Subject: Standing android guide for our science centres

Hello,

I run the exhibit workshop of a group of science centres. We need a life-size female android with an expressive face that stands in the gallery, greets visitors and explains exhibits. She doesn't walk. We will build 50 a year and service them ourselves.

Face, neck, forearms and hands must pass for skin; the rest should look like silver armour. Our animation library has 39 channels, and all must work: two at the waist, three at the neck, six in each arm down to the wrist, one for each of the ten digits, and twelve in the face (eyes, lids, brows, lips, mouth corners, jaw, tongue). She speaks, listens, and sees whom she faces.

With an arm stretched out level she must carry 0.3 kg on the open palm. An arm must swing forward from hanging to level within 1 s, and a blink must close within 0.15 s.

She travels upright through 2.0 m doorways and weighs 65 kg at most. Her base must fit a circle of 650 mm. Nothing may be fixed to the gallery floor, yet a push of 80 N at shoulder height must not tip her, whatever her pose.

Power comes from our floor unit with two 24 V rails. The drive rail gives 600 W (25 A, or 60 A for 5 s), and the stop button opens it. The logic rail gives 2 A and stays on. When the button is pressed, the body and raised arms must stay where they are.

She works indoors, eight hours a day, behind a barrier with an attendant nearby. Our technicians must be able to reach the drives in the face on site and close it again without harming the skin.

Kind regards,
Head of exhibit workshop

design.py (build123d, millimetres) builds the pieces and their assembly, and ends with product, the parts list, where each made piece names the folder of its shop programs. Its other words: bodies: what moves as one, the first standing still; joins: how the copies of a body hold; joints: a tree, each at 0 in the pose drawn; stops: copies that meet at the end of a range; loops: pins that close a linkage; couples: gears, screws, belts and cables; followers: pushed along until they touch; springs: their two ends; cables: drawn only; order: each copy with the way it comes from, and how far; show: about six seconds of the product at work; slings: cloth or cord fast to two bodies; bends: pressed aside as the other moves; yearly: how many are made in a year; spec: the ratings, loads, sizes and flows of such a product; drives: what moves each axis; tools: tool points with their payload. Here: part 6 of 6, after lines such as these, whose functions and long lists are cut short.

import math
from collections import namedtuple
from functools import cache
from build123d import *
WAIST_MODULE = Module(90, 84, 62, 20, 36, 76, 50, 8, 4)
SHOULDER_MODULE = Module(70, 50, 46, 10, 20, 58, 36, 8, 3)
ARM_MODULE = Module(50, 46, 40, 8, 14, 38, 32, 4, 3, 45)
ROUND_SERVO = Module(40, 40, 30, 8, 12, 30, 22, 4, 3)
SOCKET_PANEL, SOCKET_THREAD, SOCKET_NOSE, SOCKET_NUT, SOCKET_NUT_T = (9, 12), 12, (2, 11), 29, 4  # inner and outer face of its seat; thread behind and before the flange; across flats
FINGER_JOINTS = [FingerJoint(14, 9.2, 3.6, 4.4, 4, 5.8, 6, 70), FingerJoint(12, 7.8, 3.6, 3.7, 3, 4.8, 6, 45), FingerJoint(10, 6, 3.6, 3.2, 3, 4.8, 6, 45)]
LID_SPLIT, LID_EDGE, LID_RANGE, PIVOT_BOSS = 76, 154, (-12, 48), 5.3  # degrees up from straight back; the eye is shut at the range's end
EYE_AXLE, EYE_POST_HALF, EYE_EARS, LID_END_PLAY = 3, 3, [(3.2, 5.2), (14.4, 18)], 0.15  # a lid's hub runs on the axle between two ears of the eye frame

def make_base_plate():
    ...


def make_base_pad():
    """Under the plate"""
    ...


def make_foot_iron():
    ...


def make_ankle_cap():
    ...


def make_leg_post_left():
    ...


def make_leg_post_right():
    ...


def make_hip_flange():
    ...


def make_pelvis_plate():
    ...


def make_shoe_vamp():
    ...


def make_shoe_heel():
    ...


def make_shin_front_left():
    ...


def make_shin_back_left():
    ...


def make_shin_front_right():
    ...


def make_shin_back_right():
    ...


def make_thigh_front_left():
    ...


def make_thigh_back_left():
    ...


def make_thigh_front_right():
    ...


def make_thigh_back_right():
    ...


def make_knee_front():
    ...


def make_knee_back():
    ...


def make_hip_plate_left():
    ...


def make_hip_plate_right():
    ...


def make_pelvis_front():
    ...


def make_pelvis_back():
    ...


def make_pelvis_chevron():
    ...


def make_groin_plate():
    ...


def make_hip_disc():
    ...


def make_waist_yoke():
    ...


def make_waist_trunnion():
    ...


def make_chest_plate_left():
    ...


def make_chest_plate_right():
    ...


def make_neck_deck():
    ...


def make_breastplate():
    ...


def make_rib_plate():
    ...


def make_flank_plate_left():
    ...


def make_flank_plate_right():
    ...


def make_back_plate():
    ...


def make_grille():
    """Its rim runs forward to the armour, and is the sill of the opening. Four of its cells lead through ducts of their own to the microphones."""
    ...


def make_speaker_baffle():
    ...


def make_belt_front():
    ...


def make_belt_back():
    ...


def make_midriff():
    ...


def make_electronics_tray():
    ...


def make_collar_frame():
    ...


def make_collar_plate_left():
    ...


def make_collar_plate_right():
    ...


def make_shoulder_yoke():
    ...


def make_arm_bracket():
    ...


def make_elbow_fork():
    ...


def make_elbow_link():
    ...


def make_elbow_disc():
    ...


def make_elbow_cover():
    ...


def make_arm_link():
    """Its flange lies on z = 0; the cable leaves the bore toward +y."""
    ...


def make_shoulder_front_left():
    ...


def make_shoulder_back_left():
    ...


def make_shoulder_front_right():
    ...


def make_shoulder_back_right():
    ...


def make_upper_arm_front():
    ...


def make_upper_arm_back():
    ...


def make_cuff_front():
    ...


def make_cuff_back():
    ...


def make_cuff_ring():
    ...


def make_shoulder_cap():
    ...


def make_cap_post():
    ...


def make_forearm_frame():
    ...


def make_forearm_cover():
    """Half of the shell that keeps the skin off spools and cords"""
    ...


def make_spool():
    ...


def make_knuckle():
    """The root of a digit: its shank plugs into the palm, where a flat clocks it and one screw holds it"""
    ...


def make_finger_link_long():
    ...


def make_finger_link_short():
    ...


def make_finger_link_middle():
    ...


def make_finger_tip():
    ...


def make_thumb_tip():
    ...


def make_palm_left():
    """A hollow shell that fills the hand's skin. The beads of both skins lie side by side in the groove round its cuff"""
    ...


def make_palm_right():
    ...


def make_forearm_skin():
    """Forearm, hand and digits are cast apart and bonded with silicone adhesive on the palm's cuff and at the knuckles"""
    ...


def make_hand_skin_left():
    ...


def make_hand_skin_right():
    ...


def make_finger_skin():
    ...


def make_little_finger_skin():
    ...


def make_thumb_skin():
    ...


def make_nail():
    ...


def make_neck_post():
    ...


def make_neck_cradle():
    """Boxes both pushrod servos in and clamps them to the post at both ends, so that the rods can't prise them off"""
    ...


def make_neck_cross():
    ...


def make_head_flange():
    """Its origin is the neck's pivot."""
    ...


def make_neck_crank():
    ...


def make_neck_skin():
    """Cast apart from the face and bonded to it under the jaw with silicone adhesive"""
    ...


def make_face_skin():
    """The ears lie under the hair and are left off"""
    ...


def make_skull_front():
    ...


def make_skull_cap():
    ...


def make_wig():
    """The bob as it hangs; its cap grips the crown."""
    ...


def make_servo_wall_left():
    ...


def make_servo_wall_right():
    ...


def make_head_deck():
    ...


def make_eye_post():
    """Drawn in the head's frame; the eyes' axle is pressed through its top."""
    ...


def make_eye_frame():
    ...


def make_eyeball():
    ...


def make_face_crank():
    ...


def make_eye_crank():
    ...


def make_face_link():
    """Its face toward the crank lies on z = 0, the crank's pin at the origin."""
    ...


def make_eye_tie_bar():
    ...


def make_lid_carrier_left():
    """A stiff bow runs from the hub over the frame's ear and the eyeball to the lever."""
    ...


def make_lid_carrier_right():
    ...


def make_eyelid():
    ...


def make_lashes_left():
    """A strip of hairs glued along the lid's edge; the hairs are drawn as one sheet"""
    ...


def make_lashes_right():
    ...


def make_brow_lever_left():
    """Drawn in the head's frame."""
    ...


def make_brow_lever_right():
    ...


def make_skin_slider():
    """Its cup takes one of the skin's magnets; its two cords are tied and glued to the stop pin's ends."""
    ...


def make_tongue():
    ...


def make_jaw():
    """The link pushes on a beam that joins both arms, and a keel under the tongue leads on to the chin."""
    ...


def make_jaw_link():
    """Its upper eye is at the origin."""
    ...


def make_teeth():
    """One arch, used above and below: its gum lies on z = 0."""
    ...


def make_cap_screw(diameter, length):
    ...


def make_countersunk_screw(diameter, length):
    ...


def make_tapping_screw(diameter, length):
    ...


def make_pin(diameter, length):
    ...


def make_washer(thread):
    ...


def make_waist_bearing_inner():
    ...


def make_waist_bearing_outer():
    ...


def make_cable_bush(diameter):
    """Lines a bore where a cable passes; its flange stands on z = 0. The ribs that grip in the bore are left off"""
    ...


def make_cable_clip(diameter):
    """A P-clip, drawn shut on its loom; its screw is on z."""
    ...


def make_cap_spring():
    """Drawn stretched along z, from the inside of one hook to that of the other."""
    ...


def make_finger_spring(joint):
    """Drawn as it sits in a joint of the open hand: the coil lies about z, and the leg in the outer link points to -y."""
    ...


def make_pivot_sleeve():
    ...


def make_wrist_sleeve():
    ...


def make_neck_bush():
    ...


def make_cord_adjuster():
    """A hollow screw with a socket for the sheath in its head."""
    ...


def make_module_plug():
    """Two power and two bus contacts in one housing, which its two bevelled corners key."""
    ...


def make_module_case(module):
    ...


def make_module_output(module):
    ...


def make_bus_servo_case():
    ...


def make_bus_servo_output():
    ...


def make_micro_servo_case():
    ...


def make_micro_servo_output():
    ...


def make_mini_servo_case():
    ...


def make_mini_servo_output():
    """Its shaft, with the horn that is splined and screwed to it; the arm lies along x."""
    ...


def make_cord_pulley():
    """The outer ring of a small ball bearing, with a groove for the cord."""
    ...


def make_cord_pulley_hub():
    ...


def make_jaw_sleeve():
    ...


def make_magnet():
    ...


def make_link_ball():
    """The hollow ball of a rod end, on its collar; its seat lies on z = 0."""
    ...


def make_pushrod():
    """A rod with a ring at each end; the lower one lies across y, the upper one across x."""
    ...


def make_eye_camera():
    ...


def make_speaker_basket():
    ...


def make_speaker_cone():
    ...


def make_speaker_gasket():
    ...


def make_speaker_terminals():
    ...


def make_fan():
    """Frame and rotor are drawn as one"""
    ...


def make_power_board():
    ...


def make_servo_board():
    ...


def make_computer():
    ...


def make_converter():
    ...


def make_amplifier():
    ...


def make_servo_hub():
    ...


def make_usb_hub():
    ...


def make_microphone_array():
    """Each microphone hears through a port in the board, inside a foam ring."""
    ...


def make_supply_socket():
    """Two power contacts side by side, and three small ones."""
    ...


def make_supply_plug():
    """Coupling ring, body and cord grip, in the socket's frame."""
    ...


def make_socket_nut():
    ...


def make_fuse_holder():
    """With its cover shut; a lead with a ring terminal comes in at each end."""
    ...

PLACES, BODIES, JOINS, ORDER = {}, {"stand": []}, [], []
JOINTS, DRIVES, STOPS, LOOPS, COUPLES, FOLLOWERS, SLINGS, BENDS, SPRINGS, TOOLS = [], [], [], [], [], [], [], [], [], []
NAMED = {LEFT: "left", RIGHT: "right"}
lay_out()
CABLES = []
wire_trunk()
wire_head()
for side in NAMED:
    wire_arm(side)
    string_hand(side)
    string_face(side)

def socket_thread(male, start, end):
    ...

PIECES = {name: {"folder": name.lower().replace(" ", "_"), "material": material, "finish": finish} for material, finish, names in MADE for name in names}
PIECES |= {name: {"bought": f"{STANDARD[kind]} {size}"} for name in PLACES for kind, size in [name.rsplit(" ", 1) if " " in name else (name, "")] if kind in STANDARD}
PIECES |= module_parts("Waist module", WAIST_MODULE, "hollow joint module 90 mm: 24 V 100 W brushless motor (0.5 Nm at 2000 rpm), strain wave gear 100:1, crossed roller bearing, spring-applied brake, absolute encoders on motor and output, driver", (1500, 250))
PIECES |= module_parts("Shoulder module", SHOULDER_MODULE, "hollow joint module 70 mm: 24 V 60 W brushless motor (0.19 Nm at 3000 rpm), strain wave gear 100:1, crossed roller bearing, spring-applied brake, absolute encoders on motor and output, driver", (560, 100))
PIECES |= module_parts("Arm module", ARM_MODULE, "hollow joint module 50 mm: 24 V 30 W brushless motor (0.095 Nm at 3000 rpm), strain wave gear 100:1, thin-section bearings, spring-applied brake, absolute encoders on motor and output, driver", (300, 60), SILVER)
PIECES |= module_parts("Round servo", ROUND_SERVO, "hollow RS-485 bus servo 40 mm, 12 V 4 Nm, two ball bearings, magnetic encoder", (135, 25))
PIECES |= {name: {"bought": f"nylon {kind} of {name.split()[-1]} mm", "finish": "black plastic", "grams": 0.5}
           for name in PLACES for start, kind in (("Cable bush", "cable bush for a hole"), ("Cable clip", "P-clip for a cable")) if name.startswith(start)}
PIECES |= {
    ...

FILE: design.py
    "Microphone array": {"bought": "USB line array of four microphones with foam seals and echo canceller, 5 V 0.5 W", "finish": "black plastic", "grams": 8},
    "Eye camera": {"bought": "USB eye camera 5 V 0.5 W with painted iris", "finish": "#2b1a14 plastic", "grams": 2},
    "Supply socket": {"bought": "keyed panel socket M25, two power contacts of 5 mm for 70 A and three contacts for 5 A", "finish": "#232326 plastic", "grams": 34, "threads": [socket_thread(True, 0, -SOCKET_THREAD), socket_thread(True, *SOCKET_NOSE)]},
    "Supply plug": {"bought": "keyed cable plug M25 with cord grip, two power contacts of 5 mm for 70 A and three contacts for 5 A", "finish": "#232326 plastic", "grams": 42, "threads": [socket_thread(False, SOCKET_NOSE[0] + 1, SOCKET_NOSE[1])]},
    "Socket nut": {"bought": "thin panel nut M25 x 1.5", "finish": "nickel", "grams": 8, "threads": [socket_thread(False, 0, -SOCKET_NUT_T)]},
    "Inlet fuse": {"bought": "bolt-down MIDI fuse 40 A 32 V, slow, in a covered holder for 100 A", "finish": "black plastic", "grams": 32},
    "Wig": {"bought": "bob wig with fringe on an elastic cap, synthetic fibre", "material": "fabric", "finish": "#141114 plastic", "grams": 190},
}


def both_arms(**moves):
    return {f"{side} {joint.replace('_', ' ')}": value for joint, value in moves.items() for side in NAMED.values()}


def played(poses):
    pose = dict(REST)
    return [{"move": (pose := pose | moves), "seconds": seconds} for seconds, moves in poses]


REST = {unit["joint"]: 0 for unit in DRIVES}
SHOW = played([
    (1.4, {"waist yaw": 24, "neck yaw": 20, "left eye": 15, **both_arms(shoulder_pitch=12, shoulder_roll=22, arm_twist=28, elbow=-38, forearm_twist=30, wrist=-15), "left brow": 6, "right brow": 6}),
    (1.4, {"waist yaw": -16, "neck yaw": -18, "left eye": -12, "neck roll": 6, "left shoulder pitch": 0, "left shoulder roll": 0, "left arm twist": 0, "left elbow": -20, "right shoulder pitch": 45, "right shoulder roll": 30,
           "right arm twist": 12, "right elbow": 25, "right forearm twist": -115, "jaw": 10, "left lid": LID_RANGE[1], "right lid": LID_RANGE[1]}),
    (0.7, {"right arm twist": -18, "right wrist": 15, "jaw": 0, "left lid": 0, "right lid": 0, "left mouth corner": 5, "right mouth corner": 5}),
    (1.4, {"waist yaw": 6, "waist pitch": 14, "neck yaw": 0, "neck roll": 0, "neck pitch": 8, "left eye": 0, "eye pitch": -12, "jaw": 8,
           **both_arms(shoulder_pitch=22, shoulder_roll=0, arm_twist=-22, elbow=0, forearm_twist=0, wrist=10), "right index 1": 20, "right thumb 1": 20}),
    (1.2, REST),
])


def copies(name, piece):
    return [place * piece for place in PLACES[name]]


if __name__ == "__main__":
    assembly = Compound(children=[
        *copies("Base plate", make_base_plate()),  # Base plate
        *copies("Foot iron", make_foot_iron()),  # Foot iron
        *copies("Ankle cap", make_ankle_cap()),  # Ankle cap
        *copies("Hip flange", make_hip_flange()),  # Hip flange
        *copies("Leg post left", make_leg_post_left()),  # Leg post left
        *copies("Leg post right", make_leg_post_right()),  # Leg post right
        *copies("Pelvis plate", make_pelvis_plate()),  # Pelvis plate
        *copies("Waist yoke", make_waist_yoke()),  # Waist yoke
        *copies("Chest plate left", make_chest_plate_left()),  # Chest plate left
        *copies("Chest plate right", make_chest_plate_right()),  # Chest plate right
        *copies("Neck deck", make_neck_deck()),  # Neck deck
        *copies("Shoulder yoke", make_shoulder_yoke()),  # Shoulder yoke
        *copies("Arm link", make_arm_link()),  # Arm link
        *copies("Elbow fork", make_elbow_fork()),  # Elbow fork
        *copies("Elbow link", make_elbow_link()),  # Elbow link
        *copies("Elbow disc", make_elbow_disc()),  # Elbow disc
        *copies("Elbow cover", make_elbow_cover()),  # Elbow cover
        *copies("Neck post", make_neck_post()),  # Neck post
        *copies("Neck cross", make_neck_cross()),  # Neck cross
        *copies("Head flange", make_head_flange()),  # Head flange
        *copies("Neck crank", make_neck_crank()),  # Neck crank
        *copies("Arm bracket", make_arm_bracket()),  # Arm bracket
        *copies("Waist trunnion", make_waist_trunnion()),  # Waist trunnion
        *copies("Shoe vamp", make_shoe_vamp()),  # Shoe vamp
        *copies("Shoe heel", make_shoe_heel()),  # Shoe heel
        *copies("Shin front left", make_shin_front_left()),  # Shin front left
        *copies("Shin front right", make_shin_front_right()),  # Shin front right
        *copies("Shin back left", make_shin_back_left()),  # Shin back left
        *copies("Shin back right", make_shin_back_right()),  # Shin back right
        *copies("Thigh front left", make_thigh_front_left()),  # Thigh front left
        *copies("Thigh front right", make_thigh_front_right()),  # Thigh front right
        *copies("Thigh back left", make_thigh_back_left()),  # Thigh back left
        *copies("Thigh back right", make_thigh_back_right()),  # Thigh back right
        *copies("Hip plate left", make_hip_plate_left()),  # Hip plate left
        *copies("Hip plate right", make_hip_plate_right()),  # Hip plate right
        *copies("Flank plate left", make_flank_plate_left()),  # Flank plate left
        *copies("Flank plate right", make_flank_plate_right()),  # Flank plate right
        *copies("Shoulder front left", make_shoulder_front_left()),  # Shoulder front left
        *copies("Shoulder front right", make_shoulder_front_right()),  # Shoulder front right
        *copies("Shoulder back left", make_shoulder_back_left()),  # Shoulder back left
        *copies("Shoulder back right", make_shoulder_back_right()),  # Shoulder back right
        *copies("Groin plate", make_groin_plate()),  # Groin plate
        *copies("Hip disc", make_hip_disc()),  # Hip disc
        *copies("Breastplate", make_breastplate()),  # Breastplate
        *copies("Rib plate", make_rib_plate()),  # Rib plate
        *copies("Back plate", make_back_plate()),  # Back plate
        *copies("Upper arm front", make_upper_arm_front()),  # Upper arm front
        *copies("Upper arm back", make_upper_arm_back()),  # Upper arm back
        *copies("Cuff front", make_cuff_front()),  # Cuff front
        *copies("Cuff back", make_cuff_back()),  # Cuff back
        *copies("Pelvis chevron", make_pelvis_chevron()),  # Pelvis chevron
        *copies("Belt front", make_belt_front()),  # Belt front
        *copies("Belt back", make_belt_back()),  # Belt back
        *copies("Collar plate left", make_collar_plate_left()),  # Collar plate left
        *copies("Collar plate right", make_collar_plate_right()),  # Collar plate right
        *copies("Shoulder cap", make_shoulder_cap()),  # Shoulder cap
        *copies("Knee front", make_knee_front()),  # Knee front
        *copies("Knee back", make_knee_back()),  # Knee back
        *copies("Pelvis front", make_pelvis_front()),  # Pelvis front
        *copies("Pelvis back", make_pelvis_back()),  # Pelvis back
        *copies("Midriff", make_midriff()),  # Midriff
        *copies("Grille", make_grille()),  # Grille
        *copies("Cuff ring", make_cuff_ring()),  # Cuff ring
        *copies("Speaker baffle", make_speaker_baffle()),  # Speaker baffle
        *copies("Electronics tray", make_electronics_tray()),  # Electronics tray
        *copies("Collar frame", make_collar_frame()),  # Collar frame
        *copies("Cap post", make_cap_post()),  # Cap post
        *copies("Neck cradle", make_neck_cradle()),  # Neck cradle
        *copies("Forearm frame", make_forearm_frame()),  # Forearm frame
        *copies("Forearm cover", make_forearm_cover()),  # Forearm cover
        *copies("Palm left", make_palm_left()),  # Palm left
        *copies("Palm right", make_palm_right()),  # Palm right
        *copies("Servo wall left", make_servo_wall_left()),  # Servo wall left
        *copies("Servo wall right", make_servo_wall_right()),  # Servo wall right
        *copies("Brow lever left", make_brow_lever_left()),  # Brow lever left
        *copies("Brow lever right", make_brow_lever_right()),  # Brow lever right
        *copies("Knuckle", make_knuckle()),  # Knuckle
        *copies("Finger link long", make_finger_link_long()),  # Finger link long
        *copies("Finger link short", make_finger_link_short()),  # Finger link short
        *copies("Finger link middle", make_finger_link_middle()),  # Finger link middle
        *copies("Finger tip", make_finger_tip()),  # Finger tip
        *copies("Thumb tip", make_thumb_tip()),  # Thumb tip
        *copies("Spool", make_spool()),  # Spool
        *copies("Head deck", make_head_deck()),  # Head deck
        *copies("Skull front", make_skull_front()),  # Skull front
        *copies("Skull cap", make_skull_cap()),  # Skull cap
        *copies("Jaw", make_jaw()),  # Jaw
        *copies("Jaw link", make_jaw_link()),  # Jaw link
        *copies("Eye post", make_eye_post()),  # Eye post
        *copies("Eye frame", make_eye_frame()),  # Eye frame
        *copies("Face crank", make_face_crank()),  # Face crank
        *copies("Eye crank", make_eye_crank()),  # Eye crank
        *copies("Face link", make_face_link()),  # Face link
        *copies("Eye tie bar", make_eye_tie_bar()),  # Eye tie bar
        *copies("Skin slider", make_skin_slider()),  # Skin slider
        *copies("Eyeball", make_eyeball()),  # Eyeball
        *copies("Teeth", make_teeth()),  # Teeth
        *copies("Eyelid", make_eyelid()),  # Eyelid
        *copies("Lid carrier left", make_lid_carrier_left()),  # Lid carrier left
        *copies("Lid carrier right", make_lid_carrier_right()),  # Lid carrier right
        *copies("Nail", make_nail()),  # Nail
        *copies("Tongue", make_tongue()),  # Tongue
        *copies("Lashes left", make_lashes_left()),  # Lashes left
        *copies("Lashes right", make_lashes_right()),  # Lashes right
        *copies("Face skin", make_face_skin()),  # Face skin
        *copies("Neck skin", make_neck_skin()),  # Neck skin
        *copies("Forearm skin", make_forearm_skin()),  # Forearm skin
        *copies("Hand skin left", make_hand_skin_left()),  # Hand skin left
        *copies("Hand skin right", make_hand_skin_right()),  # Hand skin right
        *copies("Finger skin", make_finger_skin()),  # Finger skin
        *copies("Little finger skin", make_little_finger_skin()),  # Little finger skin
        *copies("Thumb skin", make_thumb_skin()),  # Thumb skin
        *copies("Base pad", make_base_pad()),  # Base pad
        *copies("Power board", make_power_board()),  # Power board
        *copies("Servo board", make_servo_board()),  # Servo board
        *copies("Countersunk screw M8x20", make_countersunk_screw(8, 20)),  # Countersunk screw M8x20
        *copies("Screw M8x20", make_cap_screw(8, 20)),  # Screw M8x20
        *copies("Screw M4x20", make_cap_screw(4, 20)),  # Screw M4x20
        *copies("Screw M4x16", make_cap_screw(4, 16)),  # Screw M4x16
        *copies("Screw M3x16", make_cap_screw(3, 16)),  # Screw M3x16
        *copies("Tapping screw 2.2x6.5", make_tapping_screw(2.2, 6.5)),  # Tapping screw 2.2x6.5
        *copies("Tapping screw 3.9x13", make_tapping_screw(3.9, 13)),  # Tapping screw 3.9x13
        *copies("Tapping screw 2.9x16", make_tapping_screw(2.9, 16)),  # Tapping screw 2.9x16
        *copies("Screw M3x12", make_cap_screw(3, 12)),  # Screw M3x12
        *copies("Pin 4x18", make_pin(4, 18)),  # Pin 4x18
        *copies("Pin 4x12", make_pin(4, 12)),  # Pin 4x12
        *copies("Screw M2x10", make_cap_screw(2, 10)),  # Screw M2x10
        *copies("Screw M2x6", make_cap_screw(2, 6)),  # Screw M2x6
        *copies("Screw M2x8", make_cap_screw(2, 8)),  # Screw M2x8
        *copies("Tapping screw 2.9x13", make_tapping_screw(2.9, 13)),  # Tapping screw 2.9x13
        *copies("Washer M4", make_washer(4)),  # Washer M4
        *copies("Washer M3", make_washer(3)),  # Washer M3
        *copies("Screw M3x10", make_cap_screw(3, 10)),  # Screw M3x10
        *copies("Screw M3x8", make_cap_screw(3, 8)),  # Screw M3x8
        *copies("Pin 2x14", make_pin(2, 14)),  # Pin 2x14
        *copies("Pin 3x36", make_pin(EYE_AXLE, 36)),  # Pin 3x36
        *copies("Pivot sleeve", make_pivot_sleeve()),  # Pivot sleeve
        *copies("Wrist sleeve", make_wrist_sleeve()),  # Wrist sleeve
        *copies("Neck bush", make_neck_bush()),  # Neck bush
        *copies("Cord adjuster", make_cord_adjuster()),  # Cord adjuster
        *copies("Pin 2x20", make_pin(2, 20)),  # Pin 2x20
        *copies("Tapping screw 1.9x8", make_tapping_screw(1.9, 8)),  # Tapping screw 1.9x8
        *copies("Screw M2x5", make_cap_screw(2, 5)),  # Screw M2x5
        *copies("Tapping screw 2.9x9.5", make_tapping_screw(2.9, 9.5)),  # Tapping screw 2.9x9.5
        *copies("Screw M4x8", make_cap_screw(4, 8)),  # Screw M4x8
        *copies("Pin 3x10", make_pin(3, 10)),  # Pin 3x10
        *copies("Pin 3x12", make_pin(3, 12)),  # Pin 3x12
        *copies("Pin 4x14", make_pin(4, 14)),  # Pin 4x14
        *copies("Tapping screw 1.9x6", make_tapping_screw(1.9, 6)),  # Tapping screw 1.9x6
        *copies("Pin 3x24", make_pin(3, 24)),  # Pin 3x24
        *copies("Waist module case", make_module_case(WAIST_MODULE)),  # Waist module case
        *copies("Waist module output", make_module_output(WAIST_MODULE)),  # Waist module output
        *copies("Shoulder module case", make_module_case(SHOULDER_MODULE)),  # Shoulder module case
        *copies("Shoulder module output", make_module_output(SHOULDER_MODULE)),  # Shoulder module output
        *copies("Arm module case", make_module_case(ARM_MODULE)),  # Arm module case
        *copies("Arm module output", make_module_output(ARM_MODULE)),  # Arm module output
        *copies("Round servo case", make_module_case(ROUND_SERVO)),  # Round servo case
        *copies("Round servo output", make_module_output(ROUND_SERVO)),  # Round servo output
        *copies("Module plug", make_module_plug()),  # Module plug
        *copies("Cable bush 36", make_cable_bush(36)),  # Cable bush 36
        *copies("Cable bush 14", make_cable_bush(14)),  # Cable bush 14
        *copies("Cable bush 20", make_cable_bush(20)),  # Cable bush 20
        *copies("Cable bush 12", make_cable_bush(12)),  # Cable bush 12
        *copies("Cable clip 8", make_cable_clip(8)),  # Cable clip 8
        *copies("Cable clip 5", make_cable_clip(5)),  # Cable clip 5
        *copies("Cable clip 6", make_cable_clip(6)),  # Cable clip 6
        *copies("Cable bush 10", make_cable_bush(10)),  # Cable bush 10
        *copies("Bus servo case", make_bus_servo_case()),  # Bus servo case
        *copies("Bus servo output", make_bus_servo_output()),  # Bus servo output
        *copies("Micro servo case", make_micro_servo_case()),  # Micro servo case
        *copies("Micro servo output", make_micro_servo_output()),  # Micro servo output
        *copies("Mini servo case", make_mini_servo_case()),  # Mini servo case

        *copies("Mini servo output", make_mini_servo_output()),  # Mini servo output
        *copies("Cord pulley", make_cord_pulley()),  # Cord pulley
        *copies("Cord pulley hub", make_cord_pulley_hub()),  # Cord pulley hub
        *copies("Jaw sleeve", make_jaw_sleeve()),  # Jaw sleeve
        *copies("Magnet 6x2", make_magnet()),  # Magnet 6x2
        *copies("Pushrod", make_pushrod()),  # Pushrod
        *copies("Pushrod ball", make_link_ball()),  # Pushrod ball
        *copies("Cap spring", make_cap_spring()),  # Cap spring
        *copies("Knuckle spring", make_finger_spring(FINGER_JOINTS[0])),  # Knuckle spring
        *copies("Finger spring", make_finger_spring(FINGER_JOINTS[1])),  # Finger spring
        *copies("Servo hub", make_servo_hub()),  # Servo hub
        *copies("Waist bearing inner ring", make_waist_bearing_inner()),  # Waist bearing inner ring
        *copies("Waist bearing outer ring", make_waist_bearing_outer()),  # Waist bearing outer ring
        *copies("Computer", make_computer()),  # Computer
        *copies("Converter 12 V", make_converter()),  # Converter 12 V
        *copies("Converter 6 V", make_converter()),  # Converter 6 V
        *copies("Amplifier", make_amplifier()),  # Amplifier
        *copies("Speaker basket", make_speaker_basket()),  # Speaker basket
        *copies("Speaker cone", make_speaker_cone()),  # Speaker cone
        *copies("Speaker gasket", make_speaker_gasket()),  # Speaker gasket
        *copies("Speaker terminals", make_speaker_terminals()),  # Speaker terminals
        *copies("Fan", make_fan()),  # Fan
        *copies("USB hub", make_usb_hub()),  # USB hub
        *copies("Microphone array", make_microphone_array()),  # Microphone array
        *copies("Eye camera", make_eye_camera()),  # Eye camera
        *copies("Supply socket", make_supply_socket()),  # Supply socket
        *copies("Supply plug", make_supply_plug()),  # Supply plug
        *copies("Socket nut", make_socket_nut()),  # Socket nut
        *copies("Inlet fuse", make_fuse_holder()),  # Inlet fuse
        *copies("Wig", make_wig()),  # Wig
    ])

product = {
    "name": "Female android with expressive face",
    "yearly": 50,
    "pieces": PIECES,
    "bodies": BODIES,
    "joins": JOINS,
    "joints": JOINTS,
    "stops": STOPS,
    "loops": LOOPS,
    "couples": COUPLES,
    "followers": FOLLOWERS,
    "slings": SLINGS,
    "bends": BENDS,
    "springs": SPRINGS,
    "drives": DRIVES,
    "tools": TOOLS,
    "cables": CABLES,
    "order": ORDER,
    "show": SHOW,
    "spec": {"grams": 59000, "volts": 24, "watts": 600},
}
